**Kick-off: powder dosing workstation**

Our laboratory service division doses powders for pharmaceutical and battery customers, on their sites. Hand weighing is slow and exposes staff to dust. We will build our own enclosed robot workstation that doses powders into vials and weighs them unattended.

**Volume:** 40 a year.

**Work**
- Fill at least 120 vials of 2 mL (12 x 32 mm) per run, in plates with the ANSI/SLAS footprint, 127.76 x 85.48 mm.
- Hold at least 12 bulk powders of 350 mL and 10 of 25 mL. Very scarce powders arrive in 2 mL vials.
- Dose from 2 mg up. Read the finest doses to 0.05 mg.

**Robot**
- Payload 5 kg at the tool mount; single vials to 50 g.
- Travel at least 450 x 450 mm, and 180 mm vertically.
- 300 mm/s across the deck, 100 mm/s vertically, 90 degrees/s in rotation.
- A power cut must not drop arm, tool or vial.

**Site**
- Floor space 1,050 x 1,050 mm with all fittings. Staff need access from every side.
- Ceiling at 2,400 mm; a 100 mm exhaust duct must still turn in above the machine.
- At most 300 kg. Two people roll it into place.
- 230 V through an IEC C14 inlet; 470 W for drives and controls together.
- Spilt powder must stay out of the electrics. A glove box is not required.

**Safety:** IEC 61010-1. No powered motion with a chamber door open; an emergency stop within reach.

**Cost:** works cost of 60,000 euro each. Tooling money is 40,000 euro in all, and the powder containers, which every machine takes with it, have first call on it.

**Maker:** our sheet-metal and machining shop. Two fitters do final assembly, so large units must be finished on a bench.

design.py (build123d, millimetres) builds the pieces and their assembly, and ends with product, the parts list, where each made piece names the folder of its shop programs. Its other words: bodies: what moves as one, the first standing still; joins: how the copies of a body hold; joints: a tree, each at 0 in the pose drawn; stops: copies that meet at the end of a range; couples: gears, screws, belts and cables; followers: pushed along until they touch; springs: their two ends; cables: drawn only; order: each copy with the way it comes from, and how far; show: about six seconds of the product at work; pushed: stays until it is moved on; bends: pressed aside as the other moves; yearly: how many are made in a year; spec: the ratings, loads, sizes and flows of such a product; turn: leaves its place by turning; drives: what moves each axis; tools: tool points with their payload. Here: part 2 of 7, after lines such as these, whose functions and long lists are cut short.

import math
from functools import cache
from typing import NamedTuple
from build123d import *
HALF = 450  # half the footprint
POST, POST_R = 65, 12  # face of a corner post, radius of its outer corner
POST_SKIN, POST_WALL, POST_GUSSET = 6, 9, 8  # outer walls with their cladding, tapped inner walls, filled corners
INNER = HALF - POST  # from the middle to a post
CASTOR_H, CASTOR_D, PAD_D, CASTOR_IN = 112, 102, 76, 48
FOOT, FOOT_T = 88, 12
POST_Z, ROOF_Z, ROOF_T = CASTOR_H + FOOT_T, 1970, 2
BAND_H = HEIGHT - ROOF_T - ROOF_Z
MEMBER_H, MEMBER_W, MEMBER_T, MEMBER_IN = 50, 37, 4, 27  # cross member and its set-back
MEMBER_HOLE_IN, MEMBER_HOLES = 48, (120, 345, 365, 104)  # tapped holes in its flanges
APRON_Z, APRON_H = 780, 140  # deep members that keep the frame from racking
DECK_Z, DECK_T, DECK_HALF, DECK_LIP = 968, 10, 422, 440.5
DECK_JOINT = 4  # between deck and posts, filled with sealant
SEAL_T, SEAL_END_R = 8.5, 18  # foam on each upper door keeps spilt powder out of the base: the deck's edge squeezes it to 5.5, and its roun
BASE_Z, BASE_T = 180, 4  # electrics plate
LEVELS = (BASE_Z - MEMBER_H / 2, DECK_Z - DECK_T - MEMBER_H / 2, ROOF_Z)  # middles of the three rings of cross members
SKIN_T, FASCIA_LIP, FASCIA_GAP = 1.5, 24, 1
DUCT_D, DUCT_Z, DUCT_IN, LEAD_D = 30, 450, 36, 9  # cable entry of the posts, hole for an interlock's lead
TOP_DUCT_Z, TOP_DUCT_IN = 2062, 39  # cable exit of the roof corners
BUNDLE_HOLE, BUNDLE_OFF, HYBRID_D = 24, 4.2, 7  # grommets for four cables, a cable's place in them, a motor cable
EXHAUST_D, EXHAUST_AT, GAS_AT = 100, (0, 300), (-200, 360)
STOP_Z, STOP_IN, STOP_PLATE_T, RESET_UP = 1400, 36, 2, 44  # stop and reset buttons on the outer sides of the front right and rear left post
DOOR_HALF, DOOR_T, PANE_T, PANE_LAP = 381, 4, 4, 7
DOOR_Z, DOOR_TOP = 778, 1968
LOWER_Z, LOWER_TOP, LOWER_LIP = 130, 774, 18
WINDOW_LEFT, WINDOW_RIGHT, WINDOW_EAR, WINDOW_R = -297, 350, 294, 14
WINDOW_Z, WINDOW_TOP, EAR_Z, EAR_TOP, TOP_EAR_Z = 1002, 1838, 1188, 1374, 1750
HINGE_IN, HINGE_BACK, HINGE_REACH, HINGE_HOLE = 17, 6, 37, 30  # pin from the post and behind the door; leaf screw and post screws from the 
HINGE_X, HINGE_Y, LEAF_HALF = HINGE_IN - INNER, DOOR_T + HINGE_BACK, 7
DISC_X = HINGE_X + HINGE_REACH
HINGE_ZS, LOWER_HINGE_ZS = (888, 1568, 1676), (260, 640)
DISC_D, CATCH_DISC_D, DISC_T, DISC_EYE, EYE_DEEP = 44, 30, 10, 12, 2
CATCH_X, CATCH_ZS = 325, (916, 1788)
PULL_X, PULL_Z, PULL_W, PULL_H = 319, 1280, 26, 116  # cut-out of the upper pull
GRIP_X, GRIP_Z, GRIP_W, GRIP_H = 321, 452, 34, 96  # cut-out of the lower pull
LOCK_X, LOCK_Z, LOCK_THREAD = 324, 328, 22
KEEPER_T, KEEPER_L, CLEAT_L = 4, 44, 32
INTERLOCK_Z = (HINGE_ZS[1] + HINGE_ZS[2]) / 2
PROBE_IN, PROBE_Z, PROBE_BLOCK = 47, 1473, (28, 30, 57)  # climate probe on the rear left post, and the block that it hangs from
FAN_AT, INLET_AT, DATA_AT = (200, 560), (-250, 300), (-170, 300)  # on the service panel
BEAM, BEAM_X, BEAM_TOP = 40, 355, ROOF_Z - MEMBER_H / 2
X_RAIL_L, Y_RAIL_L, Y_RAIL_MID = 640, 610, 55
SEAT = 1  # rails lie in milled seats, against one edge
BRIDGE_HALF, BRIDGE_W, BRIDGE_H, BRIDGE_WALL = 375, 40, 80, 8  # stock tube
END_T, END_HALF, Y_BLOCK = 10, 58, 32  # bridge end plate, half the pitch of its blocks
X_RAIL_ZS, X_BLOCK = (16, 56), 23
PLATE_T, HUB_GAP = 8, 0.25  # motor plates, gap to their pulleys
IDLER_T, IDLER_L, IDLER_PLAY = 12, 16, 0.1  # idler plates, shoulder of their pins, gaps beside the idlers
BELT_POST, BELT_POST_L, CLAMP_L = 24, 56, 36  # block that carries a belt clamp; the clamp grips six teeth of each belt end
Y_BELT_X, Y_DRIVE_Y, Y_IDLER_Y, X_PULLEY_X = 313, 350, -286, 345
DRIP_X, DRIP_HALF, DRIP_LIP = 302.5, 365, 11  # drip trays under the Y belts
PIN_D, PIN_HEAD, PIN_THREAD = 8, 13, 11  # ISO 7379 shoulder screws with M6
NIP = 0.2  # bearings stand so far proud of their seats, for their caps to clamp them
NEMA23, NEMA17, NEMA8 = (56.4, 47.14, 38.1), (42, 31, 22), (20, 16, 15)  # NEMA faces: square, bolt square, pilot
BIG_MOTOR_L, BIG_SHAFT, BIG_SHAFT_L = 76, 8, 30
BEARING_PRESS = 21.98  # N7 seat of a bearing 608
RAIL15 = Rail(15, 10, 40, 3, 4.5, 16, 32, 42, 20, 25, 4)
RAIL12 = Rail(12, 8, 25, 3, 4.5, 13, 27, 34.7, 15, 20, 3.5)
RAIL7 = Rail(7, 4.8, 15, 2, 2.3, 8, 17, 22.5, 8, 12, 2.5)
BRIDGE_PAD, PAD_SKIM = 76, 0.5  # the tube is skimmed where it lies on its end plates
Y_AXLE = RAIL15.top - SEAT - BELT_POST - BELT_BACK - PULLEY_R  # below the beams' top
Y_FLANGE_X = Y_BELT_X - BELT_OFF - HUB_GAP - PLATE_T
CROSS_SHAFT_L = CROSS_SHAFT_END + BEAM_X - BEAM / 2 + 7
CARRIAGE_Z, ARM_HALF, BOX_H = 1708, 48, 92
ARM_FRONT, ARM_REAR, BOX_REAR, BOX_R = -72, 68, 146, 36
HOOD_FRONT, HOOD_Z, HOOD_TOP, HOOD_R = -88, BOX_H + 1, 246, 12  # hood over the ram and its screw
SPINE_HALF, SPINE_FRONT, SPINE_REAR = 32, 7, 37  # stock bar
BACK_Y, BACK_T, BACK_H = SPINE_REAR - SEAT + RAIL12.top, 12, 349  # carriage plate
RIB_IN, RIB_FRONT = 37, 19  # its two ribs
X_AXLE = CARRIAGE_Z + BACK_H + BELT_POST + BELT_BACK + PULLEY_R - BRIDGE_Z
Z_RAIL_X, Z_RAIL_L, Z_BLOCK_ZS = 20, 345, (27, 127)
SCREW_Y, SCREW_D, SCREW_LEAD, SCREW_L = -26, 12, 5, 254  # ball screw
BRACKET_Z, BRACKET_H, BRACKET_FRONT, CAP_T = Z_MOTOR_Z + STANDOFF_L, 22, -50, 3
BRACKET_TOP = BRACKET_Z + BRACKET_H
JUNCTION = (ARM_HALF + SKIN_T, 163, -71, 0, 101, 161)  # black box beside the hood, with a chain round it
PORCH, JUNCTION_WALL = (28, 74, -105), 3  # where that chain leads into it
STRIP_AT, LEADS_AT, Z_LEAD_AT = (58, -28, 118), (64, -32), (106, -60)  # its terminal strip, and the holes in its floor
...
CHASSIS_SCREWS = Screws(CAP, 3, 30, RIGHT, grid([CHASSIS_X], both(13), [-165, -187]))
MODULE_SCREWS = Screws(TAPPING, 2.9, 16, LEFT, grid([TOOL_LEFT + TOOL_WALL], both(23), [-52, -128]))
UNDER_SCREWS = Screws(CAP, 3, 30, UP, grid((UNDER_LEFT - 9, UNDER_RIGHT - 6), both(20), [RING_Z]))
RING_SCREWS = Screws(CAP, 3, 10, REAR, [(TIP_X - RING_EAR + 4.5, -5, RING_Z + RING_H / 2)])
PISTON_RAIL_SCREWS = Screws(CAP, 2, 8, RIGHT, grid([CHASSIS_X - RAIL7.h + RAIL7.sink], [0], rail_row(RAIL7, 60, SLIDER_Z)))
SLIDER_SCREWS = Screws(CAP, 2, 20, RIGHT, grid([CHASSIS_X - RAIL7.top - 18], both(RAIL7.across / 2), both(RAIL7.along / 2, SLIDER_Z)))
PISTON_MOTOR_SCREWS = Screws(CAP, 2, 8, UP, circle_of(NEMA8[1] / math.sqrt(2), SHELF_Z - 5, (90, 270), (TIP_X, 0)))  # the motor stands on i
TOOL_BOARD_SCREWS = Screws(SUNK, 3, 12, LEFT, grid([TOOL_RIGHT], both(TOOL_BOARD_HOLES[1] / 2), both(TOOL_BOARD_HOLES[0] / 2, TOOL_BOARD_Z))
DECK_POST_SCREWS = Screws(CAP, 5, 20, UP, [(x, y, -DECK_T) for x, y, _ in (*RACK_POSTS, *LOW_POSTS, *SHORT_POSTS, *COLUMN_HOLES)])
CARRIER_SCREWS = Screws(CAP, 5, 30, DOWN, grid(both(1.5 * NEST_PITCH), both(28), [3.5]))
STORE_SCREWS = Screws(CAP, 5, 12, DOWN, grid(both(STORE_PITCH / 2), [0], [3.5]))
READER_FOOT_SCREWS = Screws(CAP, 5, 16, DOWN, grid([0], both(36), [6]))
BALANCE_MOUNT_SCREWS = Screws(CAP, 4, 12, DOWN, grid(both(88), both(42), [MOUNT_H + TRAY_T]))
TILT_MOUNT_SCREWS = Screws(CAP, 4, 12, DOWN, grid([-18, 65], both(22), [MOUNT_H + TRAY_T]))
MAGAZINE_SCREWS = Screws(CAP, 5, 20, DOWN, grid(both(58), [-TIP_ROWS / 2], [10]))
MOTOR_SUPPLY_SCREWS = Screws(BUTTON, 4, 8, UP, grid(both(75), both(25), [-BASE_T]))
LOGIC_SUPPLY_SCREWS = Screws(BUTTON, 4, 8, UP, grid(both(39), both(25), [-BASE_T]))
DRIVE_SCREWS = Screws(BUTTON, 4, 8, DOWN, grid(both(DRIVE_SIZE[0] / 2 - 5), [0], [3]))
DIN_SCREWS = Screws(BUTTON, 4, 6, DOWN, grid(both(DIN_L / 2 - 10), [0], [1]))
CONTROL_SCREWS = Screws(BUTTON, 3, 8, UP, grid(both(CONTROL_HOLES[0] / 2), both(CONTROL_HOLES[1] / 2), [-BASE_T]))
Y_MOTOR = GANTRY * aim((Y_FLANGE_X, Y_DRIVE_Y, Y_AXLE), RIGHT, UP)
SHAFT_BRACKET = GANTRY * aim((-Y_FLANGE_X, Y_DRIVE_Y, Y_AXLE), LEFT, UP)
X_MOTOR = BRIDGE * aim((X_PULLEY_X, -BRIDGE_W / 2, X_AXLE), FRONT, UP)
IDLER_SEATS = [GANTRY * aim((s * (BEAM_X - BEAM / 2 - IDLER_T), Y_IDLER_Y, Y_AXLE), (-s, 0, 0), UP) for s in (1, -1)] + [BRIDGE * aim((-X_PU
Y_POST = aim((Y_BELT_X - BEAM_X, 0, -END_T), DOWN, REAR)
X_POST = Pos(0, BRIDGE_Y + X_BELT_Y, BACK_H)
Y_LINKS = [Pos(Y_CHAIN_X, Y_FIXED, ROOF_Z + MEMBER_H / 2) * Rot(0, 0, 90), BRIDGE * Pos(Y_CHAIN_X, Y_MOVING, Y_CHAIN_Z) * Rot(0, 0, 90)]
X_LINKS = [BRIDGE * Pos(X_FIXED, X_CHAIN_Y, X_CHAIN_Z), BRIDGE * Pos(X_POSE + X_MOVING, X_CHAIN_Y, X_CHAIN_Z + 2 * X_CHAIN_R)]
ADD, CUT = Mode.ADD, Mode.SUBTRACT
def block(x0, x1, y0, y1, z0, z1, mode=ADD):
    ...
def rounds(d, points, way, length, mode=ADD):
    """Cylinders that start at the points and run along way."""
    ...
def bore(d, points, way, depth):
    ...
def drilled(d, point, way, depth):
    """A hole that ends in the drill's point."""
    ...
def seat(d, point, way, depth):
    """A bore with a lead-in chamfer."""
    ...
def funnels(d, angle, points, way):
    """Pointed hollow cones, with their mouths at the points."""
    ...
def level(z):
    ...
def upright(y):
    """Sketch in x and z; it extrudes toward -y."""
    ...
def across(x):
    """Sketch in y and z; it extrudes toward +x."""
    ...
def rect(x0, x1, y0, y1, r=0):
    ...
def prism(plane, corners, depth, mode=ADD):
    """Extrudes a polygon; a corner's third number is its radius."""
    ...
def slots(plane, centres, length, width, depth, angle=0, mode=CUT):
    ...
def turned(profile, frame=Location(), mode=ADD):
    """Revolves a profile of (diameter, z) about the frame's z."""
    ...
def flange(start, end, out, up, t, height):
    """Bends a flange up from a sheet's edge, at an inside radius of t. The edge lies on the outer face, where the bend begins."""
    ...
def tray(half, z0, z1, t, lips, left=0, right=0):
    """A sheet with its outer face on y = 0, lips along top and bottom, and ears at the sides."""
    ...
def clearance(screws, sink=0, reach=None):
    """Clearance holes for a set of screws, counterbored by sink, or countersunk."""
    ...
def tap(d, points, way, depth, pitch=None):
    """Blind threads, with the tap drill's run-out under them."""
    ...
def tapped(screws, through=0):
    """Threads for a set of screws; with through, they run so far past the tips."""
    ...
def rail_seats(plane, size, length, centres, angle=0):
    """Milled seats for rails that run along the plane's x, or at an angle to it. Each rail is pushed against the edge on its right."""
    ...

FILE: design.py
def gear(teeth, z):
    """A spur gear with involute flanks and some backlash; a tooth points along x."""
    pitch = GEAR_MODULE * teeth / 2
    base, involute = pitch * math.cos(math.radians(20)), lambda a: math.tan(a) - a
    half = lambda r: (math.pi / 2 - 0.12) / teeth + involute(math.radians(20)) - involute(math.acos(min(1, base / r)))
    flank = [(r, half(r)) for r in (pitch - 1.25 * GEAR_MODULE, pitch, pitch + GEAR_MODULE)]
    tooth = [(r, -a) for r, a in flank] + flank[::-1]
    prism(level(z), [(r * math.cos(a + k * math.tau / teeth), r * math.sin(a + k * math.tau / teeth)) for k in range(teeth) for r, a in tooth], GEAR_W)


# ---------------------------------------------------------------- cabinet
POST_OUTLINE = [(SKIN_T, SKIN_T, POST_R), (POST, SKIN_T, 1), (POST, POST, 1), (SKIN_T, POST, 1)]
POST_ROOM = POST - POST_WALL
POST_HOLLOW = [(POST_SKIN, POST_SKIN, POST_R - POST_SKIN), (POST_ROOM - POST_GUSSET, POST_SKIN), (POST_ROOM, POST_SKIN + POST_GUSSET), (POST_ROOM, POST_ROOM - 4),
               (POST_ROOM - 4, POST_ROOM), (POST_SKIN + POST_GUSSET, POST_ROOM), (POST_SKIN, POST_ROOM - POST_GUSSET)]


def post_holes(d, inset, heights):
    """Like holes through both inner walls of the post profile."""
    bore(d, grid([POST], [inset], heights), LEFT, POST_WALL + 4)
    bore(d, grid([inset], [POST], heights), FRONT, POST_WALL + 4)


@cache
def make_corner_post():
    with BuildPart() as post:
        prism(level(0), POST_OUTLINE, ROOF_Z - POST_Z)
        prism(level(0), POST_HOLLOW, ROOF_Z - POST_Z, CUT)
        post_holes(MEMBER_SCREWS.d, MEMBER_HOLE_IN, [z + s[2] - POST_Z for z in LEVELS for s in MEMBER_SCREWS.seats][:-1])
        post_holes(APRON_SCREWS.d, MEMBER_HOLE_IN, [APRON_Z + s[2] - POST_Z for s in APRON_SCREWS.seats])
        post_holes(HINGE_SCREWS.d, HINGE_Y + HINGE_HOLE, [z + s[2] - POST_Z for z in HINGE_ZS for s in HINGE_SCREWS.seats])
        post_holes(HINGE_SCREWS.d, LOWER_IN, [z + s[2] - POST_Z for z in LOWER_HINGE_ZS for s in HINGE_SCREWS.seats])
        post_holes(KEEPER_SCREWS.d, LOWER_IN, [LOCK_Z + s[2] - POST_Z for s in KEEPER_SCREWS.seats])
        post_holes(DUCT_D, DUCT_IN, [DUCT_Z - POST_Z])
        post_holes(LEAD_D, DUCT_IN, [INTERLOCK_Z - POST_Z])
        bore(PROBE_SCREWS.d, [(POST, PROBE_IN, PROBE_Z + z - POST_Z) for _, _, z in PROBE_SCREWS.seats], LEFT, POST_WALL + 4)
        tapped(FOOT_SCREWS)
    return post.part


@cache
def make_probe_block():
    deep, width, height = PROBE_BLOCK
    with BuildPart() as holder:
        block(0, deep, *both(width / 2), 0, height)
        clearance(PROBE_SCREWS, sink=6)
        tap(12, [(deep / 2, 0, 0)], UP, 12)  # M12 neck of the probe
    return holder.part


def button_rooms():
    """Holes behind the stop plate, for the backs of its two buttons."""
    for d, z in ((23, STOP_Z), (20, STOP_Z + RESET_UP)):
        bore(d, [(STOP_IN, 0, z - POST_Z)], REAR, POST_SKIN + POST_GUSSET)


@cache
def make_stop_post():
    with BuildPart() as post:
        add(make_corner_post())
        button_rooms()
        tapped(STOP_PLATE_SCREWS.at(Pos(0, 0, STOP_Z - POST_Z)), through=1)
    return post.part


@cache
def make_roof_corner():
    with BuildPart() as corner:
        prism(level(0), POST_OUTLINE, BAND_H)
        prism(level(0), POST_HOLLOW, BAND_H, CUT)
        post_holes(MEMBER_SCREWS.d, MEMBER_HOLE_IN, [MEMBER_SCREWS.seats[1][2]])
        post_holes(FASCIA_SCREWS.d, FASCIA_SCREWS.seats[0][1], [s[2] for s in FASCIA_SCREWS.seats])
        post_holes(BUNDLE_HOLE, TOP_DUCT_IN, [TOP_DUCT_Z - ROOF_Z])
        tapped(ROOF_SCREWS)
    return corner.part


def cladding(height):
    """An angle of sheet over both outer faces of the post profile."""
    with BuildPart() as cover:
        prism(level(0), [(0, 0, POST_R), (POST, 0), (POST, SKIN_T), (SKIN_T, SKIN_T, POST_R - SKIN_T), (SKIN_T, POST), (0, POST)], height)
    return cover.part


@cache
def make_post_cover():
    return cladding(ROOF_Z - POST_Z)


@cache
def make_stop_post_cover():
    with BuildPart() as cover:
        add(make_post_cover())
        button_rooms()
        clearance(STOP_PLATE_SCREWS.at(Pos(0, 0, STOP_Z - POST_Z)))
    return cover.part


@cache
def make_stop_plate():
    with BuildPart() as plate:
        prism(upright(0), rect(*both(22, STOP_IN), -34, RESET_UP + 28, 4), STOP_PLATE_T)
        bore(16.3, [(STOP_IN, 0, 0)], FRONT, STOP_PLATE_T)
        bore(12.3, [(STOP_IN, 0, RESET_UP)], FRONT, STOP_PLATE_T)
        clearance(STOP_PLATE_SCREWS)
    return plate.part


@cache
def make_roof_corner_cover():
    return cladding(BAND_H)


@cache
def make_foot_plate():
    with BuildPart() as foot:
        prism(level(-FOOT_T), [(0, 0, POST_R), (FOOT, 0, 4), (FOOT, FOOT, POST_R), (0, FOOT, 4)], FOOT_T)
        clearance(FOOT_SCREWS)
        bore(12, [(CASTOR_IN, CASTOR_IN, 0)], DOWN, FOOT_T)  # M12 castor stem
    return foot.part


@cache
def make_cross_member():
    with BuildPart() as member:
        tray(INNER, -MEMBER_H / 2, MEMBER_H / 2, MEMBER_T, MEMBER_W, MEMBER_W, MEMBER_W)
        clearance(MEMBER_SCREWS)
        clearance(MEMBER_SCREWS.flipped())
        bore(DECK_SCREWS.d, grid([s * x for x in MEMBER_HOLES for s in (-1, 1)], [MEMBER_HOLE_IN - MEMBER_IN], [-MEMBER_H / 2]), UP, MEMBER_H)
    return member.part


@cache
def make_apron():
    with BuildPart() as apron:
        tray(INNER, -APRON_H / 2, APRON_H / 2, MEMBER_T, MEMBER_W, MEMBER_W, MEMBER_W)
        for screws in (APRON_SCREWS, APRON_SCREWS.flipped(), EARTH_BOLT):
            clearance(screws)
    return apron.part


@cache
def make_fascia():
    with BuildPart() as fascia:
        tray(INNER, FASCIA_GAP, BAND_H, SKIN_T, FASCIA_LIP, FASCIA_LIP, FASCIA_LIP)
        clearance(FASCIA_SCREWS)
        clearance(FASCIA_SCREWS.flipped())
    return fascia.part


@cache
def make_roof():
    with BuildPart() as roof:
        prism(level(-ROOF_T), rect(-HALF, HALF, -HALF, HALF, POST_R), ROOF_T)
        for corner in CORNERS:
            clearance(ROOF_SCREWS.at(corner * Pos(0, 0, -BAND_H - ROOF_T)))
        bore(EXHAUST_D - 6, [(*EXHAUST_AT, 0)], DOWN, ROOF_T)
        clearance(COLLAR_SCREWS.at(Pos(*EXHAUST_AT, 0)))
        bore(14.5, [(*GAS_AT, 0)], DOWN, ROOF_T)
    return roof.part


COLLAR_PROFILE = [(EXHAUST_D - 6, 0), (EXHAUST_D + 28, 0), (EXHAUST_D + 28, 6), (EXHAUST_D, 6), (EXHAUST_D, 23), (EXHAUST_D - 2, 24), (EXHAUST_D - 6, 24)]


@cache
def make_exhaust_collar():  # for a duct of 100
    with BuildPart() as collar:
        turned(COLLAR_PROFILE)
        tapped(COLLAR_SCREWS, through=2)
    return collar.part


def window(grow=0):
    """The window's outline, with the ears for the pull and the upper fitting."""
    left, right, ear, out, into = WINDOW_LEFT - grow, WINDOW_RIGHT + grow, WINDOW_EAR + grow, WINDOW_R + grow, WINDOW_R - grow
    corners = [(left, WINDOW_Z - grow, out), (right, WINDOW_Z - grow, out), (right, EAR_Z + grow, out), (ear, EAR_Z + grow, into), (ear, EAR_TOP - grow, into),
               (right, EAR_TOP - grow, out), (right, TOP_EAR_Z + grow, out), (ear, TOP_EAR_Z + grow, into), (ear, WINDOW_TOP + grow, out), (left, WINDOW_TOP + grow, out)]
    return [(x, z - DOOR_Z, r) for x, z, r in corners]


@cache
def make_upper_door():
    with BuildPart() as door:
        prism(upright(DOOR_T), rect(-DOOR_HALF, DOOR_HALF, 0, DOOR_TOP - DOOR_Z, 3), DOOR_T)
        prism(upright(DOOR_T), window(), DOOR_T, CUT)
        slots(upright(DOOR_T), [(PULL_X, PULL_Z - DOOR_Z)], PULL_H, PULL_W, DOOR_T, 90)
        bore(CLEAR[5], [(DISC_X, 0, z - DOOR_Z) for z in HINGE_ZS] + [(CATCH_X, 0, z - DOOR_Z) for z in CATCH_ZS], REAR, DOOR_T)
    return door.part


def disc_profile(d):
    return [(0, 0), (d - 1, 0), (d, 0.5), (d, DISC_T - 1.5), (d - 3, DISC_T), (0, DISC_T)]


@cache
def make_hinge_disc():
    with BuildPart() as fitting:
        turned(disc_profile(DISC_D))
        bore(5, [(0, 0, 0)], UP, DISC_T - 2.5)
        bore(4.2, [(0, 0, 0)], UP, DISC_T - 1.2)
    return fitting.part


@cache
def make_catch_disc():  # the end of its black screw shows in a sunk eye
    with BuildPart() as fitting:
        turned(disc_profile(CATCH_DISC_D))
        bore(5, [(0, 0, 0)], UP, DISC_T)
        bore(DISC_EYE, [(0, 0, DISC_T)], DOWN, EYE_DEEP)
    return fitting.part


@cache
def make_lower_door():
    with BuildPart() as door:
        tray(DOOR_HALF, 0, LOWER_TOP - LOWER_Z, SKIN_T, LOWER_LIP, right=LOWER_LIP)
        prism(upright(SKIN_T), rect(*both(GRIP_W / 2, GRIP_X), *both(GRIP_H / 2, GRIP_Z - LOWER_Z), 1), SKIN_T, CUT)
        bore(LOCK_THREAD + 0.4, [(LOCK_X, 0, LOCK_Z - LOWER_Z)], REAR, SKIN_T)
    return door.part


@cache
def make_lock_keeper():
    with BuildPart() as keeper:
        block(-30, -2 * KEEPER_T, LOWER_LIP, LOWER_LIP + KEEPER_T, *both(KEEPER_L / 2))
        flange((-2 * KEEPER_T, LOWER_LIP, -KEEPER_L / 2), (-2 * KEEPER_T, LOWER_LIP, KEEPER_L / 2), RIGHT, REAR, KEEPER_T, 30)
        clearance(KEEPER_SCREWS)
    return keeper.part


@cache
def make_panel_cleat():
    with BuildPart() as cleat:
        block(-32, -2 * KEEPER_T, SKIN_T, SKIN_T + KEEPER_T, *both(CLEAT_L / 2))
        flange((-2 * KEEPER_T, SKIN_T, -CLEAT_L / 2), (-2 * KEEPER_T, SKIN_T, CLEAT_L / 2), RIGHT, REAR, KEEPER_T, 45)
        clearance(CLEAT_SCREWS)
        tapped(PANEL_SCREWS, through=1)
    return cleat.part


def on_panel(at):
    return Pos(at[0], 0, at[1] - LOWER_Z)


@cache
def make_service_panel():
    with BuildPart() as panel:
        tray(DOOR_HALF, 0, LOWER_TOP - LOWER_Z, SKIN_T, LOWER_LIP)
        for cleat in CLEATS:
            clearance(PANEL_SCREWS.at(PANEL.inverse() * cleat))
        clearance(FAN_SCREWS.at(on_panel(FAN_AT)))
        clearance(INLET_SCREWS.at(on_panel(INLET_AT)))
        for x in (FAN_AT[0], -FAN_AT[0]):
            slots(upright(SKIN_T), [(x, z) for z in row(7, 9, FAN_AT[1] - LOWER_Z)], 58, 5, SKIN_T)
        prism(upright(SKIN_T), rect(*both(14.2, INLET_AT[0]), *both(24.2, INLET_AT[1] - LOWER_Z), 1), SKIN_T, CUT)  # IEC 60320 C14 module
        bore(20.4, [(DATA_AT[0], 0, DATA_AT[1] - LOWER_Z)], REAR, SKIN_T)
    return panel.part


def notched(half, gap, corner):
    """Outline of a plate that lies between the posts, so far from them."""
    notch = INNER - gap
    side = [(-notch, -notch, 2), (-notch, -half, corner), (notch, -half, corner)]
    return [(*(round(v, 6) for v in spot(q, (x, y, 0))[:2]), r) for q in QUARTERS for x, y, r in side]


BAYS = [spot(side, (x, HINGE_Y, 0)) for side in SIDES for x in both(HINGE_X)]  # round bays in the deck, in which a door's edge swings about its hinge pin


def on_deck(screws, frame):
    return screws.at(DECK.inverse() * frame)


MOUNTS = [(x, y, 0) for s, f in ((BALANCE_MOUNT_SCREWS, BALANCE), (TILT_MOUNT_SCREWS, TILT)) for x, y, _ in on_deck(s, f).seats]


@cache
def make_deck():
    with BuildPart() as deck:
        prism(level(-DECK_T), notched(DECK_LIP, DECK_JOINT, 0), DECK_T)
        bore(2 * HINGE_IN, BAYS, DOWN, DECK_T)
        clearance(DECK_SCREWS)
        clearance(DECK_POST_SCREWS)
        for screws, frame in ((CARRIER_SCREWS, CARRIER), (STORE_SCREWS, STORE), (READER_FOOT_SCREWS, READER), (MAGAZINE_SCREWS, TIPS)):
            tapped(on_deck(screws, frame), through=DECK_T)
        bore(4, MOUNTS, DOWN, DECK_T)
        bore(WELL_D + 0.5, [(*BIN_AT, 0)], DOWN, DECK_T)
        bore(GROMMET_D, [(*GROMMET_AT, 0)], DOWN, DECK_T)
        bore(READER_HOLE, [spot(DECK.inverse() * READER, (0, 0, 0))], DOWN, DECK_T)
    return deck.part


@cache
def make_door_seal():  # one round end lies about the hinge pin, and so turns in its bay
    with BuildPart() as seal:
        block(*both(HINGE_X), DOOR_T, DOOR_T + SEAL_T, *both(DECK_T / 2))
        rounds(2 * SEAL_END_R, grid(both(HINGE_X), [HINGE_Y], [-DECK_T / 2]), UP, DECK_T)
        block(*both(HALF), DOOR_T, -SEAL_END_R, *both(DECK_T / 2), CUT)
    return seal.part


@cache
def make_electrics_plate():
    with BuildPart() as plate:
        prism(level(-BASE_T), notched(DECK_HALF, 1, 3), BASE_T)
        clearance(BASE_SCREWS)
        for screws, at in ((MOTOR_SUPPLY_SCREWS, MOTOR_SUPPLY_AT), (LOGIC_SUPPLY_SCREWS, LOGIC_SUPPLY_AT), (CONTROL_SCREWS, CONTROL_AT)):
            clearance(screws.at(Pos(*at, 0)))
        for at in DRIVES_AT:
            tapped(DRIVE_SCREWS.at(Pos(*at, 0)), through=BASE_T)
        tapped(DIN_SCREWS.at(Pos(*RELAY_AT, 0)), through=BASE_T)
    return plate.part


def board(size, holes):
    with BuildPart() as blank:
        prism(level(0), rect(*both(size[0] / 2), *both(size[1] / 2)), BOARD_T)
        bore(3.2, grid(both(holes[0] / 2), both(holes[1] / 2), [0]), UP, BOARD_T)
    return blank.part


@cache
def make_controller_board():
    return board(CONTROL_BOARD, CONTROL_HOLES)


@cache
def make_tool_board():
    return board(TOOL_BOARD, TOOL_BOARD_HOLES)

# ---------------------------------------------------------------- Y axis
def beam():
    block(*both(BEAM / 2), *both(DECK_HALF), -BEAM, 0)
    rail_seats(level(-SEAT), RAIL15, Y_RAIL_L, [(0, Y_RAIL_MID)], 90)
    clearance(BEAM_SCREWS)
    tapped(Y_RAIL_SCREWS)
    tapped(DRIP_SCREWS)
    tap(6, Y_STOPS, DOWN, PIN_THREAD + 2)


@cache
def make_drip_tray():  # it hides a Y belt from below, and keeps its dust off the deck
    bend, under = DRIP_X - BEAM_X + 2 * SKIN_T, -BEAM - SKIN_T
    with BuildPart() as drip:
        block(bend, BEAM / 2 - 5, *both(DRIP_HALF), under, -BEAM)
        flange((bend, -DRIP_HALF, under), (bend, DRIP_HALF, under), LEFT, UP, SKIN_T, DRIP_LIP)
        clearance(DRIP_SCREWS)
    return drip.part


@cache
def make_left_beam():
    with BuildPart() as left:
        beam()
        tapped(Y_IDLER_SCREWS.flipped())
        seat(22, (BEAM / 2, Y_DRIVE_Y, Y_AXLE), LEFT, 7)  # bearing 608 of the cross shaft
        drilled(21.8, (BEAM / 2, Y_DRIVE_Y, Y_AXLE), LEFT, 7)
        tapped(BEARING_SCREWS)
        clearance(Y_BRACKET_SCREWS.flipped())
    return left.part


@cache
def make_right_beam():
    with BuildPart() as right:
        beam()
        tapped(Y_IDLER_SCREWS)
        clearance(Y_BRACKET_SCREWS)
    return right.part


def motor_face(face, depth):
    """Pilot bore of a NEMA motor whose flange lies on z = 0."""
    seat(face[2] + 0.1, (0, 0, 0), UP, depth)


@cache
def make_y_motor_bracket():
    reach = BEAM_X - BEAM / 2 - Y_FLANGE_X
    with BuildPart() as bracket:
        prism(level(0), rect(-29, 29, -34, 29, 3), PLATE_T)
        prism(level(PLATE_T), rect(-20, 13, -34, -17, 3), reach - PLATE_T)
        motor_face(NEMA23, PLATE_T + 1)
        tapped(BIG_MOTOR_SCREWS, through=2)
        tapped(Y_BRACKET_SCREWS.at(Y_MOTOR.inverse() * BEAMS[1]))
    return bracket.part


@cache
def make_shaft_bracket():  # with the beam, it carries the cross shaft on both sides of the left pulley
    reach = BEAM_X - BEAM / 2 - Y_FLANGE_X
    with BuildPart() as bracket:
        prism(level(0), rect(-20, 17, -17, 34, 3), PLATE_T)
        prism(level(PLATE_T), rect(-20, 13, 17, 34, 3), reach - PLATE_T)
        seat(BEARING_PRESS, (0, 0, 0), UP, 7)
        bore(19, [(0, 0, 0)], UP, PLATE_T)
        tapped(Y_BRACKET_SCREWS.flipped().at(SHAFT_BRACKET.inverse() * BEAMS[0]))
    return bracket.part


@cache
def make_y_idler_plate():  # its slots tension the belt
    with BuildPart() as plate:
        prism(level(-IDLER_T), rect(-14, 14, -62, 14, 4), IDLER_T)
        slots(level(-IDLER_T), [(0, y - Y_IDLER_Y) for _, y, _ in Y_IDLER_SCREWS.seats], 11.5, CLEAR[5], IDLER_T, 90)
        bore(6, [(0, 0, 0)], DOWN, IDLER_T)
    return plate.part


@cache
def make_cross_shaft():
    with BuildPart() as shaft:
        rounds(BIG_SHAFT, [(0, 0, 0)], UP, CROSS_SHAFT_L - 0.5)
    return shaft.part


@cache
def make_bridge_end():
    with BuildPart() as end:
        prism(level(-END_T), [(-18, -END_HALF, 2), (20, -END_HALF, 2), (20, END_HALF, 2), (-18, END_HALF, 2), (-54, BELT_POST_L / 2 + 2, 4), (-54, -BELT_POST_L / 2 - 2, 4)], END_T)
        clearance(Y_BLOCK_SCREWS, sink=4)
        tapped(BRIDGE_SCREWS, through=4)
        bore(PIN_SEAT, BRIDGE_DOWELS, DOWN, END_T)
        tapped(BELT_POST_SCREWS.at(Y_POST), through=4)
    return end.part


@cache
def make_belt_post():
    with BuildPart() as post:
        prism(level(0), rect(*both(BELT_POST_L / 2), *both(BELT_POST / 2), 2), BELT_POST)
        clearance(BELT_POST_SCREWS, sink=BELT_POST)
        tapped(CLAMP_SCREWS)
    return post.part


# ---------------------------------------------------------------- X axis
@cache
def make_bridge():
    with BuildPart() as bridge:
        block(*both(BRIDGE_HALF), *both(BRIDGE_W / 2), 0, BRIDGE_H)
        block(*both(BRIDGE_HALF), *both(BRIDGE_W / 2 - BRIDGE_WALL), BRIDGE_WALL, BRIDGE_H - BRIDGE_WALL, CUT)
        rail_seats(upright(SEAT - BRIDGE_W / 2), RAIL15, X_RAIL_L, [(0, z) for z in X_RAIL_ZS])
        for s in (-1, 1):
            block(s * BRIDGE_HALF, s * (BRIDGE_HALF - BRIDGE_PAD), *both(BRIDGE_W / 2), 0, PAD_SKIM, CUT)
        bore(6, X_STOPS, REAR, BRIDGE_WALL)
        for screws in (X_RAIL_SCREWS, X_PLATE_SCREWS, X_IDLER_SCREWS, Y_CHAIN_SCREWS, TROUGH_SCREWS):
            tapped(screws, through=3)
        for end in ENDS:
            screws = BRIDGE_SCREWS.at(BRIDGE.inverse() * end)
            clearance(screws)
            bore(11, [(x, y, BRIDGE_H) for x, y, _ in screws.seats], DOWN, BRIDGE_WALL)  # for the key
        bore(KEY_HOLE, [(BEAM_X + x, y, 0) for x, y, _ in BRIDGE_DOWELS], UP, BRIDGE_WALL)
        bore(BUNDLE_HOLE, [(BRIDGE_ENTRY, 0, BRIDGE_H)], DOWN, BRIDGE_WALL)  # trailing cables
        bore(BUNDLE_HOLE, [(BRIDGE_EXIT, 0, 0)], UP, BRIDGE_WALL)
    return bridge.part


@cache
def make_y_chain_bracket():
    back, (x0, x1), top = BRIDGE_W / 2 + CHAIN_SHEET, both(CHAIN_W / 2, Y_CHAIN_X), Y_CHAIN_Z - 2 * CHAIN_SHEET
    with BuildPart() as bracket:
        prism(upright(back), [(-365, 30, 4), (-335, 30, 4), (-335, 85, 10), (x1 + 20, top - 5, 10), (x1, top - 5, 2), (x1, top), (x0, top), (x0, top - 20, 4), (-365, top - 20, 6)], CHAIN_SHEET)
        flange((x0, back, top), (x1, back, top), UP, FRONT, CHAIN_SHEET, back - Y_MOVING + LINK_L / 2)
        clearance(Y_CHAIN_SCREWS)
        tapped(LINK_SCREWS.at(BRIDGE.inverse() * Y_LINKS[1]))
    return bracket.part


@cache
def make_bridge_cover():
    t, under = TROUGH_T, X_CHAIN_Z - TROUGH_T
    front, rear = TROUGH_FRONT + 2 * t, BRIDGE_W / 2 - t
    with BuildPart() as trough:
        block(*both(TROUGH_HALF), front, rear, under, X_CHAIN_Z)
        flange((-TROUGH_HALF, front, under), (TROUGH_HALF, front, under), FRONT, UP, t, TROUGH_H)
        for x in TROUGH_LEGS:
            flange((x - LEG_HALF, rear, under), (x + LEG_HALF, rear, under), REAR, UP, t, 32 - under)  # it hangs from the bridge by these legs
        clearance(TROUGH_SCREWS)
        tapped(LINK_SCREWS.at(BRIDGE.inverse() * X_LINKS[0]))
    return trough.part


@cache
def make_x_chain_bracket():
    link = CARRIAGE.inverse() * X_LINKS[1]
    face, (x0, x1), top = BACK_Y + BACK_T, both(18, X_MOVING), link.position.Z - 2 * CHAIN_SHEET
    with BuildPart() as bracket:
        prism(upright(face + CHAIN_SHEET), [(x0, top - 26, 4), (x1, top - 26, 4), (x1, top), (x0, top)], CHAIN_SHEET)
        flange((x0, face, top), (x1, face, top), UP, REAR, CHAIN_SHEET, link.position.Y + CHAIN_W / 2 - face)
        clearance(X_CHAIN_SCREWS)
        tapped(LINK_SCREWS.at(link))
    return bracket.part


@cache
def make_x_motor_plate():
    foot = 20 - X_AXLE
    with BuildPart() as plate:
        prism(level(0), [(foot, -29, 3), (29, -29, 3), (29, 29, 3), (-29, 29, 3), (-45, 21, 10), (foot, 21, 3)], PLATE_T)
        motor_face(NEMA23, PLATE_T)
        tapped(BIG_MOTOR_SCREWS, through=2)
        clearance(X_PLATE_SCREWS.at(X_MOTOR.inverse() * BRIDGE))
    return plate.part


@cache
def make_x_idler_plate():  # its slots tension the belt
    seats = X_IDLER_SCREWS.at(IDLER_SEATS[2].inverse() * BRIDGE).seats
    with BuildPart() as plate:
        prism(level(-IDLER_T), [(20 - X_AXLE, -18, 3), (14, -14, 8), (14, 14, 8), (-30, 28, 8), (20 - X_AXLE, 28, 3)], IDLER_T)
        slots(level(-IDLER_T), [s[:2] for s in seats], 11.5, CLEAR[5], IDLER_T, 90)
        bore(6, [(0, 0, 0)], DOWN, IDLER_T)
    return plate.part


@cache
def make_carriage_plate():
    with BuildPart() as plate:
        block(*both(ARM_HALF), RIB_FRONT, BACK_Y + BACK_T, 0, BACK_H)
        block(*both(RIB_IN), RIB_FRONT, BACK_Y, 0, BACK_H, CUT)
        tapped(X_CHAIN_SCREWS, through=6)
        clearance(X_BLOCK_SCREWS, sink=4)
        clearance(Z_BLOCK_SCREWS, sink=6)
        clearance(BRACKET_SCREWS)
        tapped(BELT_POST_SCREWS.at(X_POST))
        for screws in (SIDE_SCREWS, HOOD_SCREWS):
            tapped(screws)
            tapped(screws.flipped())
        tap(4, [(0, BACK_Y + BACK_T / 2, 0)], UP, 7.5)
    return plate.part


@cache
def make_carriage_side():  # two of them make the grey box, with its rounded rear end
    outside, inside = ARM_HALF + SKIN_T, BOX_REAR - SKIN_T
    with BuildPart() as side:
        prism(level(0), [(ARM_HALF, ARM_FRONT), (outside, ARM_FRONT), (outside, BOX_REAR, BOX_R), (0.5, BOX_REAR), (0.5, inside), (ARM_HALF, inside, BOX_R - SKIN_T)], BOX_H)
        for screws in (SIDE_SCREWS, SHELF_SCREWS, LOOP_SCREWS):
            clearance(screws)
    return side.part


@cache
def make_carriage_hood():  # with the bridge's cover it makes the smooth band overhead
    outside, inside, rear = ARM_HALF + SKIN_T, HOOD_FRONT + SKIN_T, BACK_Y + BACK_T
    with BuildPart() as hood:
        prism(level(HOOD_Z), [(-outside, rear), (-outside, HOOD_FRONT, HOOD_R), (outside, HOOD_FRONT), (outside, inside), (-ARM_HALF, inside, HOOD_R - SKIN_T), (-ARM_HALF, rear)], HOOD_TOP - HOOD_Z)
        clearance(HOOD_SCREWS.flipped())
    return hood.part


@cache
def make_hood_side():
    with BuildPart() as side:
        prism(across(ARM_HALF), rect(HOOD_FRONT + SKIN_T + 0.3, BACK_Y + BACK_T, HOOD_Z, HOOD_TOP, 1), SKIN_T)
        clearance(HOOD_SCREWS)
        clearance(JUNCTION_SCREWS)
    return side.part


@cache
def make_loop_bracket():
    (x, y, z), face, high = LOOP_AT, BOX_REAR - SKIN_T, BOX_H / 2 + 9
    (x0, x1), foot = both(PAIR_HOLE, x), z + CHAIN_SHEET
    with BuildPart() as bracket:
        prism(upright(face), [(x0, foot), (x1, foot), (x1, -8, 4), (13, -8, 4), (13, high, 4), (-13, high, 4), (-13, -32, 4), (x0, -32, 6)], CHAIN_SHEET)
        flange((x0, face, foot), (x1, face, foot), DOWN, FRONT, CHAIN_SHEET, face - y + PAIR_HOLE)
        bore(PAIR_HOLE, [LOOP_AT], DOWN, CHAIN_SHEET)
        tapped(LOOP_SCREWS, through=1)
    return bracket.part


def chain_bosses(screws):
    """Bosses under a shelf, for the screws of the chain that lies on it."""
    rounds(8, [(x, y, z - GUIDE_PLATE) for x, y, z in screws.seats], DOWN, SHELF_T)
    tapped(screws)


def chain_shelf(middle, left, rear):
    """Outline of a shelf under a chain's bend."""
    reach = GUIDE_R + GUIDE_H / 2
    return [(left, middle[1] - reach), (middle[0] + reach, middle[1] - reach, reach), (middle[0] + reach, rear, GUIDE_H / 2), (left, rear)]


@cache
def make_chain_shelf():  # it shuts the front of the grey box, and carries the two lower chains
    outside, wall, (_, y, floor), ledge = ARM_HALF + SKIN_T, ARM_FRONT - 4, WIDE_CHAIN, RAM_CHAIN[2]
    right = WIDE_PINS[-1].X + GUIDE_H / 2
    with BuildPart() as shelf:
        prism(level(floor - SHELF_T), [(-outside, y - GUIDE_H / 2, 6), (right, y - GUIDE_H / 2, 6), (right, ARM_FRONT), (-outside, ARM_FRONT)], SHELF_T)
        block(-outside, outside, wall, ARM_FRONT, floor, BOX_H)
        block(outside, right, wall, ARM_FRONT, floor, ledge)
        block(outside + 4, right, ARM_FRONT, ARM_FRONT + 4, ledge - 8, ledge)
        prism(level(ledge - 4), chain_shelf(RAM_CHAIN, outside + 4, RAM_PINS[-1].Y + GUIDE_H / 2), 4)
        for side in both(1):
            block(side * (ARM_HALF - 13), side * ARM_HALF, ARM_FRONT, ARM_FRONT + 16, 2, BOX_H)
        prism(upright(ARM_FRONT), rect(-9, 15, 26, 46, 6), 4, CUT)  # the Z motor's cable turns in here
        chain_bosses(RAM_CHAIN_SCREWS)
        for screws in (WIDE_CHAIN_SCREWS, SHELF_SCREWS, SHELF_SCREWS.flipped()):
            tapped(screws)
    return shelf.part


def junction_outline(inset=0):
    """The junction box from above, with its porch before the hood."""
    (x0, x1, y0, y1, _, _), (left, right, front) = JUNCTION, PORCH
    return [(x0 + inset, y1 - inset), (x0 + inset, HOOD_FRONT - 1 - inset), (left + inset, HOOD_FRONT - 1 - inset), (left + inset, front + inset, 6 - inset), (right - inset, front + inset), (right - inset, y0 + inset),
            (x1 - inset, y0 + inset, x1 - UPPER_CHAIN[0] - inset), (x1 - inset, y1 - inset, 6 - inset)]


@cache
def make_junction_box():  # its floor reaches out under the upper chain
    _, right, _, _, z0, z1 = JUNCTION
    wall, floor, (x, y, z) = JUNCTION_WALL, UPPER_CHAIN[2], STRIP_AT
    with BuildPart() as box:
        prism(level(z0), junction_outline(), z1 - wall - z0)
        prism(level(z0), chain_shelf(UPPER_CHAIN, JUNCTION[0], UPPER_PINS[-1].Y + GUIDE_H / 2), wall)
        prism(level(floor), junction_outline(wall), z1 - floor, CUT)
        block(PORCH[1] - 2 * wall, PORCH[1] + 12, UPPER_PINS[0].Y - GUIDE_H / 2, JUNCTION[2] + 14, floor + 8, z1 - 11, CUT)  # the chain's cables turn in here
        for rib in row(3, 32, x + 52):
            block(*both(4, rib), *both(10, y), floor, z)  # under the terminal strip
        rounds(9, [(x, y, z1 - wall) for x, y, _ in LID_SCREWS.seats], DOWN, 12)
        tapped(LID_SCREWS)
        chain_bosses(UPPER_CHAIN_SCREWS)
        clearance(JUNCTION_SCREWS)
        bore(8, [(right, y, z) for _, y, z in JUNCTION_SCREWS.seats], LEFT, 6)  # for the key
        bore(PAIR_HOLE + 2, [(*LEADS_AT, z0), (*Z_LEAD_AT, z0)], UP, wall)
    return box.part


@cache
def make_junction_lid():
    with BuildPart() as lid:
        prism(level(JUNCTION[5] - JUNCTION_WALL), junction_outline(), JUNCTION_WALL)
        clearance(LID_SCREWS)
    return lid.part


# ---------------------------------------------------------------- Z axis
@cache
def make_screw_bracket():
    gap = Z_RAIL_X + RAIL12.block_w / 2 + 1.5
    with BuildPart() as bracket:
        prism(level(BRACKET_Z), [(-ARM_HALF, BRACKET_FRONT, 2), (ARM_HALF, BRACKET_FRONT, 2), (ARM_HALF, RIB_FRONT), (gap, RIB_FRONT), (gap, 1, 6.5), (-gap, 1, 6.5), (-gap, RIB_FRONT), (-ARM_HALF, RIB_FRONT)], BRACKET_H)
        seat(26, (0, SCREW_Y, BRACKET_TOP), DOWN, 16 - NIP)  # two bearings 7000
        bore(22, [(0, SCREW_Y, BRACKET_TOP)], DOWN, BRACKET_H)
        clearance(CAP_SCREWS)
        tapped(BRACKET_SCREWS)
        tapped(JUNCTION_SCREWS)
        tap(4, Z_BUFFERS, DOWN, 7.5)
    return bracket.part


@cache
def make_bearing_cap():
    with BuildPart() as cap:
        prism(level(0), rect(-21, 21, -21, 21, 4), CAP_T)
        bore(22, [(0, 0, 0)], UP, CAP_T)
        clearance(CAP_SCREWS.at(Pos(0, -SCREW_Y, -BRACKET_TOP - NIP)))
    return cap.part


@cache
def make_ram():
    with BuildPart() as ram:
        block(*both(SPINE_HALF), SPINE_FRONT, SPINE_REAR, SPINE_Z, SPINE_TOP)
        rail_seats(Plane(origin=(0, SPINE_REAR - SEAT, 0), x_dir=UP, z_dir=REAR), RAIL12, Z_RAIL_L, [(Z_RAIL_MID, x) for x in both(Z_RAIL_X)])
        tapped(Z_RAIL_SCREWS)
        tapped(SPINE_SCREWS)
        tapped(HOLDER_SCREWS)
        tap(6, [(0, SPINE_REAR, RAM_STOP_Z)], FRONT, PIN_THREAD + 2)
    return ram.part


@cache
def make_nut_holder():
    with BuildPart() as holder:
        prism(level(SPINE_TOP), rect(*both(SPINE_HALF + 1), SCREW_Y - 19, SPINE_REAR, 4), HOLDER_H)
        seat(24.2, (0, SCREW_Y, SPINE_TOP), UP, HOLDER_H)
        clearance(NUT_SCREWS)
        clearance(HOLDER_SCREWS, sink=5)
    return holder.part


# ---------------------------------------------------------------- turn axis and coupling
@cache
def make_ram_plate():
    half, front, rear, notch = ARM_HALF - 4, ARM_FRONT + 3, ARM_REAR - 6, NEMA17[0] / 2 - 1
    with BuildPart() as plate:
        prism(level(SPINE_Z - RAM_PLATE_T), [(-half, front, 4), (-notch, front, 2), (-notch, -22, 6.5), (notch, -22, 6.5), (notch, front, 2), (half, front, 4), (half, rear, 4), (-half, rear, 4)], RAM_PLATE_T)
        bore(11, [(0, 0, SPINE_Z)], DOWN, RAM_PLATE_T)
        tapped(SLIDE_SCREWS, through=2)
        for screws in (SPINE_SCREWS, PILLAR_SCREWS):
            clearance(screws)
    return plate.part


@cache
def make_motor_slide():  # it carries the turn motor, and is clamped from above once the belt is tight
    half, (front, rear) = NEMA17[0] / 2, both(NEMA17[0] / 2, TURN_MOTOR_Y)
    with BuildPart() as slide:
        prism(level(SPINE_Z), [(-34, front, 3), (34, front, 3), (34, rear - 13, 3), (half + 3, rear, 3), (-half - 3, rear, 3), (-34, rear - 13, 3)], CAP_T)
        bore(NEMA17[2] + 0.3, [(0, TURN_MOTOR_Y, SPINE_Z)], UP, CAP_T)
        slots(level(SPINE_Z), [(x, y - TURN_SLOT / 4) for x, y, _ in SLIDE_SCREWS.seats], CLEAR[4] + TURN_SLOT, CLEAR[4], CAP_T, 90)
        clearance(TURN_MOTOR_SCREWS)
    return slide.part


@cache
def make_turn_housing():
    room = SLEEVE_T + 0.05
    with BuildPart() as housing:
        prism(level(0), rect(*both(ARM_HALF - room), ARM_FRONT + room, ARM_REAR - room, 3), HOUSING_H)
        seat(TURN_SEAT, (0, 0, HOUSING_H), DOWN, HOUSING_H - TURN_BEARING_ZS[0])
        bore(TURN_SEAT - 3, [(0, 0, 0)], UP, HOUSING_H)
        for y0, y1 in ((-62, -32), (32, 58)):
            prism(level(HOUSING_FLOOR), rect(-26, 26, y0, y1, 7), HOUSING_H, CUT)
        for screws in (PILLAR_SCREWS, RETAINER_SCREWS, SLEEVE_SCREWS, SLEEVE_SCREWS.flipped()):
            tapped(screws)
    return housing.part


SPACER_L = round(TURN_BEARING_ZS[1] - TURN_BEARING_ZS[0] - TURN_RING, 1)
OUTER_SPACER, INNER_SPACER = (TURN_SEAT - 3.5, TURN_SEAT - 0.1), (TURN_BORE + 0.1, TURN_BORE + 3.5)  # bore and outside


def spacer(inside, outside):
    with BuildPart() as sleeve:
        turned([(inside, 0), (outside, 0), (outside, SPACER_L), (inside, SPACER_L)])
    return sleeve.part


@cache
def make_bearing_spacer():
    return spacer(*OUTER_SPACER)


@cache
def make_shaft_spacer():
    return spacer(*INNER_SPACER)


@cache
def make_bearing_retainer():
    with BuildPart() as retainer:
        rounds(58, [(0, 0, 0)], UP, CAP_T)
        bore(TURN_SEAT - 3, [(0, 0, 0)], UP, CAP_T)
        clearance(RETAINER_SCREWS.at(Pos(0, 0, -RETAINER_Z)))
    return retainer.part


SHAFT_THREAD = (24, 1, 47.5)  # M24 x 1 for the lock nut, from this height to the end
SHAFT_PROFILE = [(SHAFT_BORE, FLANGE_Z), (FLANGE_D - 1.05, FLANGE_Z), (FLANGE_D - 0.05, FLANGE_Z + 0.5), (FLANGE_D - 0.05, SOCKET_TOP), (28, SOCKET_TOP), (28, TURN_BEARING_ZS[0]),
                 (TURN_BORE, TURN_BEARING_ZS[0]), (TURN_BORE, 44), (SHAFT_THREAD[0], 45), (SHAFT_THREAD[0], SHAFT_TOP - 1), (SHAFT_THREAD[0] - 2, SHAFT_TOP), (SHAFT_BORE, SHAFT_TOP)]
LEAD_Z = (FLANGE_Z + SOCKET_TOP) / 2


@cache
def make_turn_shaft():
    with BuildPart() as shaft:
        turned(SHAFT_PROFILE)
        bore(CONTACT_D + 1, [(0, 0, FLANGE_Z)], UP, CONTACT_T)  # the socket traps the spring contacts' flange here
        tapped(SOCKET_SCREWS, through=1)
        bore(2.8, [(0, 0, LEAD_Z)], REAR, FLANGE_D)  # leads of the tool lock, above the contacts
    return shaft.part


SOCKET_PROFILE = [(SPIGOT_D + 2, TOOL_Z), (NECK_D - 1, TOOL_Z), (NECK_D, TOOL_Z + 0.5), (NECK_D, NECK_Z), (SOCKET_D - 8, NECK_Z), (SOCKET_D, NECK_Z + 4), (SOCKET_D, SOCKET_TOP - 1.5), (SOCKET_D - 7, SOCKET_TOP),
                  (FLANGE_D, SOCKET_TOP), (FLANGE_D, FLANGE_Z), (SPIGOT_D, FLANGE_Z), (SPIGOT_D, TOOL_Z + 1)]


@cache
def make_tool_socket():
    with BuildPart() as socket:
        turned(SOCKET_PROFILE)
        clearance(SOCKET_SCREWS, sink=16)
        turned([(0, 0), (KEY_HOLE + 2, 0), (KEY_HOLE, 1), (KEY_HOLE, FLANGE_Z - TOOL_Z), (0, FLANGE_Z - TOOL_Z)], Pos(0, -KEY_R, TOOL_Z), CUT)  # for the clocking pin
        bore(12, [(0, SOCKET_D / 2, BOLT_Z)], FRONT, 14)  # M12 x 1 for the lock actuator
        drilled(11, (0, SOCKET_D / 2, BOLT_Z), FRONT, 32)
        bore(BOLT_D + 0.05, [(0, 0, BOLT_Z)], REAR, SOCKET_D / 2)
        bore(2.8, [(0, 0, LEAD_Z)], REAR, SOCKET_D)
    return socket.part


def sleeve_half(face, way):
    """A channel whose back is the front or the rear of the lift housing."""
    x, reach = ARM_HALF - 2 * SLEEVE_T, abs(face - SLEEVE_SEAM) - 0.1
    block(-x, x, face, face + way[1] * SLEEVE_T, 0, SLEEVE_H)
    for s, out in ((-1, LEFT), (1, RIGHT)):
        flange((s * x, face, 0), (s * x, face, SLEEVE_H), out, way, SLEEVE_T, reach)
    clearance(SLEEVE_SCREWS)
    clearance(SLEEVE_SCREWS.flipped())


@cache
def make_lift_housing():
    with BuildPart() as front:
        sleeve_half(ARM_FRONT, REAR)
    return front.part


@cache
def make_lift_housing_back():
    with BuildPart() as back:
        sleeve_half(ARM_REAR, FRONT)
        bore(PAIR_HOLE, [(RAM_ENTRY[0], ARM_REAR, RAM_ENTRY[1])], FRONT, SLEEVE_T)
    return back.part


# ---------------------------------------------------------------- weighing tools
SPIGOT_PROFILE = [(8, -SPIGOT_SINK), (SPIGOT_FLANGE - 1.05, -SPIGOT_SINK), (SPIGOT_FLANGE - 0.05, 0.5 - SPIGOT_SINK), (SPIGOT_FLANGE - 0.05, 0), (SPIGOT_D - SPIGOT_PLAY, 0), (SPIGOT_D - SPIGOT_PLAY, SPIGOT_H - 6),
                  (SPIGOT_D - 5, SPIGOT_H), (SHAFT_BORE, SPIGOT_H), (SHAFT_BORE, SPIGOT_H - PADS_SINK), (8, SPIGOT_H - PADS_SINK)]
RECESS_AT = (0, SPIGOT_D / 2, RECESS_Z)

@cache
def make_tool_spigot():
    with BuildPart() as spigot:
        turned(SPIGOT_PROFILE)
        clearance(SPIGOT_SCREWS, sink=4)
        bore(PIN_SEAT, [(0, -KEY_R, 0)], DOWN, SPIGOT_SINK)  # clocking pin
        funnels(RECESS_D, BOLT_ANGLE, [RECESS_AT], FRONT)  # the lock's cone bears on the top of this recess
        bore(RECESS_PILOT[0], [RECESS_AT], FRONT, RECESS_PILOT[1])
    return spigot.part


TOOL_OUTLINE = [(TOOL_LEFT, -TOOL_H, 4), (TOOL_RIGHT, -TOOL_H, 4), (TOOL_RIGHT, 0, TOOL_R), (TOOL_LEFT, 0, TOOL_R)]


@cache
def make_tool_frame():
    with BuildPart() as frame:
        prism(upright(TOOL_HALF), TOOL_OUTLINE, 2 * TOOL_HALF)
        prism(upright(TOOL_HALF), rect(TOOL_LEFT + TOOL_WALL, TOOL_RIGHT - TOOL_WALL, TOOL_WALL - TOOL_H, -TOOL_ROOF, 10.5), 2 * TOOL_HALF, CUT)
        seat(SPIGOT_FLANGE, (0, 0, 0), DOWN, SPIGOT_SINK)
        bore(9, [(0, 0, 0)], DOWN, TOOL_ROOF)
        tapped(SPIGOT_SCREWS, through=4)
        tapped(COVER_SCREWS)
        tapped(COVER_SCREWS.flipped(1))
        for screws in (CELL_SCREWS, MODULE_SCREWS, TOOL_BOARD_SCREWS):
            clearance(screws)
        bore(6.6, CHASSIS_SCREWS.seats, RIGHT, CELL_X - CHASSIS_X)  # the spacers pass free by 0.3; under an overload the cell's spring yields, and they land here
        tapped(UNDER_SCREWS, through=2)
        bore(4.2, [(DOCK_MID, 0, -TOOL_H), (*IONISER_LEAD, -TOOL_H)], UP, TOOL_WALL)  # for the dock's pin and the ioniser's lead
        bore(10, [(TOOL_LEFT, 0, LEAD_HOLE_Z)], RIGHT, TOOL_WALL)  # leads of the side module
    return frame.part


def tool_cover(k):
    """The face (0) or the back (1), with a notch at the module's foot."""
    plane, (x, z) = upright((-TOOL_HALF, TOOL_HALF + COVER_T)[k]), (TOOL_LEFT + COVER_NOTCH[0], COVER_NOTCH[1] - TOOL_H)
    with BuildPart() as cover:
        prism(plane, [(TOOL_LEFT, z, 1), (x, z, 2), (x, -TOOL_H, 1), *TOOL_OUTLINE[1:]], COVER_T)
        prism(plane, rect(*both(DISPLAY_W / 2, DISPLAY_XS[k]), *both(DISPLAY_H / 2, DISPLAY_AT[1]), 2), COVER_T, CUT)
        bore(12.3, [(BUTTON_XS[k], plane.origin.Y, BUTTON_AT[1])], FRONT, COVER_T)
        clearance(COVER_SCREWS.flipped(1) if k else COVER_SCREWS)
    return cover.part


@cache
def make_tool_cover():
    return tool_cover(0)


@cache
def make_tool_back():
    return tool_cover(1)


@cache
def make_module_cover():  # a box round the motor, a narrower one with a lug under it, and two cheeks, between which slider and clamp lie open
    wall, foot = MODULE_WALL, RING_Z + RING_H + 0.5
    waist = [(MODULE_LEFT, MODULE_STEP), (MODULE_LEFT, MODULE_FOOT + 27, 3), (MODULE_LUG, MODULE_FOOT + 20, 3), (MODULE_LUG, MODULE_FOOT + 5, 3), (MODULE_LEFT, MODULE_FOOT), (SPINE_LEFT, MODULE_FOOT), (SPINE_LEFT, MODULE_STEP)]
    with BuildPart() as cover:
        prism(upright(MODULE_HALF), [(TOOL_LEFT, MODULE_TOP), (MODULE_LEFT, MODULE_TOP, 3), (MODULE_LEFT, MODULE_STEP), (SPINE_LEFT, MODULE_STEP, 3), (SPINE_LEFT, foot, 3), (TOOL_LEFT, foot)], 2 * MODULE_HALF)
        prism(upright(WAIST_HALF), waist, 2 * WAIST_HALF)
        block(MODULE_LEFT + wall, TOOL_LEFT, *both(MODULE_HALF - wall), MODULE_STEP + wall, MODULE_TOP - wall, CUT)
        block(MODULE_LEFT + wall, TOOL_LEFT, *both(WAIST_HALF - wall), foot, MODULE_STEP + wall, CUT)
        block(SPINE_LEFT + wall, TOOL_LEFT, *both(MODULE_HALF - wall), foot, MODULE_STEP + wall, CUT)
        rounds(8, [(TOOL_LEFT, y, z) for _, y, z in MODULE_SCREWS.seats], LEFT, 14)
        tapped(MODULE_SCREWS)
        turned([(0, 0), (12, 0), (12, 6), (9, 8), (0, 8)], aim((MODULE_LEFT, 0, MODULE_TOP - 20), LEFT))
    return cover.part


@cache
def ring_clamp_blank():
    root, ear = UNDER_LEFT - 0.5, TIP_X - RING_EAR
    half = [(ear, 5, 1.5), (TIP_X - 13, 5, 3.5), (TIP_X - 10, RING_D / 2, 8), (TIP_X + 10, RING_D / 2, 10), (TIP_X + 22, 7, 8), (root - 30, 7, 8), (root - 16, 26, 6), (root, 26, 4)]
    with BuildPart() as clamp:
        prism(level(RING_Z), [(x, -y, r) for x, y, r in half] + half[::-1], RING_H)
        seat(SLEEVE_D + 0.05, (TIP_X, 0, RING_Z + RING_H), DOWN, RING_H)
        clearance(UNDER_SCREWS)
        tapped(RING_SCREWS, through=1)
        clearance(RING_SCREWS, reach=5)
    return clamp.part


@cache
def make_ring_clamp():
    with BuildPart() as clamp:
        add(ring_clamp_blank())
        block(TIP_X - RING_EAR, TIP_X, *both(RING_SLIT / 2), RING_Z, RING_Z + RING_H, CUT)
    return clamp.part


@cache
def make_ioniser_head():
    step, (x, y) = RING_Z + RING_H, IONISER_LEAD
    with BuildPart() as head:
        prism(upright(MODULE_HALF), [(TOOL_LEFT, -TOOL_H), (TOOL_LEFT, step), (UNDER_LEFT, step), (UNDER_LEFT, UNDER_Z, 3), (UNDER_RIGHT - 14, UNDER_Z, 3), (UNDER_RIGHT, UNDER_Z + 7, 3), (UNDER_RIGHT, -TOOL_H)], 2 * MODULE_HALF)
        prism(upright(9), [(UNDER_LEFT + 5, UNDER_Z), (UNDER_LEFT - 12, UNDER_Z, 3), (UNDER_LEFT - 12, RING_Z - 1, 1), (UNDER_LEFT + 5, RING_Z - 1)], 18)
        for face in (1 - MODULE_HALF, MODULE_HALF):
            prism(upright(face), rect(-20, 0, -TOOL_H - 18, -TOOL_H - 5, 3), 1, CUT)
        bore(IONISER_D + 0.2, [(IONISER_XS[1], 0, IONISER_Z)], LEFT, 40)
        block(IONISER_XS[1], x + 7, -3, y + 1.8, IONISER_Z - 3, -TOOL_H, CUT)  # way for its lead
        clearance(UNDER_SCREWS, sink=RING_Z - UNDER_Z)
    return head.part


@cache
def make_weigh_chassis():
    back, toe, shelf, (sole, foot) = CHASSIS_X + CHASSIS_T, TIP_X - FOOT_REACH, SHELF_Z - 5, both(FOOT_HALF, JAW_Z)
    with BuildPart() as chassis:
        prism(upright(CHASSIS_HALF), [(toe, sole), (back, sole), (back, SHELF_Z), (TIP_X - 12, SHELF_Z), (TIP_X - 12, shelf), (CHASSIS_X, shelf, 5.5), (CHASSIS_X, foot, 5.5), (toe, foot)], 2 * CHASSIS_HALF)
        seat(NEMA8[2] + 0.1, (TIP_X, 0, SHELF_Z), DOWN, 5)
        clearance(PISTON_MOTOR_SCREWS)
        bore(4.2, [(x, y, sole) for x, y, _ in PISTON_MOTOR_SCREWS.seats], UP, 2 * FOOT_HALF)  # these screws and their driver pass the foot
        clearance(CHASSIS_SCREWS)
        tapped(PISTON_RAIL_SCREWS, through=4)
        bore(HUB_D + 0.1, [(TIP_X, 0, sole)], UP, 2 * FOOT_HALF)  # one plain bore, with no ledge for the rod to meet
        turned([(0, 0), (HUB_MOUTH, 0), (0, HUB_MOUTH / 2)], Pos(TIP_X, 0, sole), CUT)  # lead-in, and seat of the tip's hub
        bore(6, [(toe, 0, JAW_Z)], RIGHT, 5)  # M6 x 0.5 for the clamp solenoid
        bore(5.5, [(toe, 0, JAW_Z)], RIGHT, 6)
        bore(1.9, [(TIP_X, 0, JAW_Z)], LEFT, FOOT_REACH)
    return chassis.part


@cache
def make_piston_slider():
    face = CHASSIS_X - RAIL7.top
    with BuildPart() as slider:
        prism(level(SLIDER_Z - SLIDER_HALF), rect(face - 18, face, -9, 9, 0.5), 2 * SLIDER_HALF)
        bore(5, [(TIP_X, 0, COLLET_Z)], UP, 2 * SLIDER_HALF)
        bore(6, [(TIP_X, 0, COLLET_Z)], UP, 10)  # M6 for the collet
        tap(8, [(TIP_X, 0, SLIDER_Z + SLIDER_HALF)], DOWN, 7.5, pitch=1)
        clearance(SLIDER_SCREWS)
    return slider.part


COLLET_SLIT, COLLET_ROOT, COLLET_END = 0.5, -4, -12
COLLET_THREAD = (6, 1, 2)  # M6, from its end down to this height
COLLET_OUTSIDE = [(5, 8), (6, 7.5), (6, 2), (4.6, 2), (4.6, 0), (8, 0), (8, -2), (3.6, COLLET_ROOT), (3, COLLET_END)]
COLLET_INSIDE = [(2.3, COLLET_END), (1.4, COLLET_END + 0.78), (1.4, ROD_TOP - COLLET_Z), (1, ROD_TOP - COLLET_Z), (1, -3.3), (2.5, -3), (2.5, 8)]
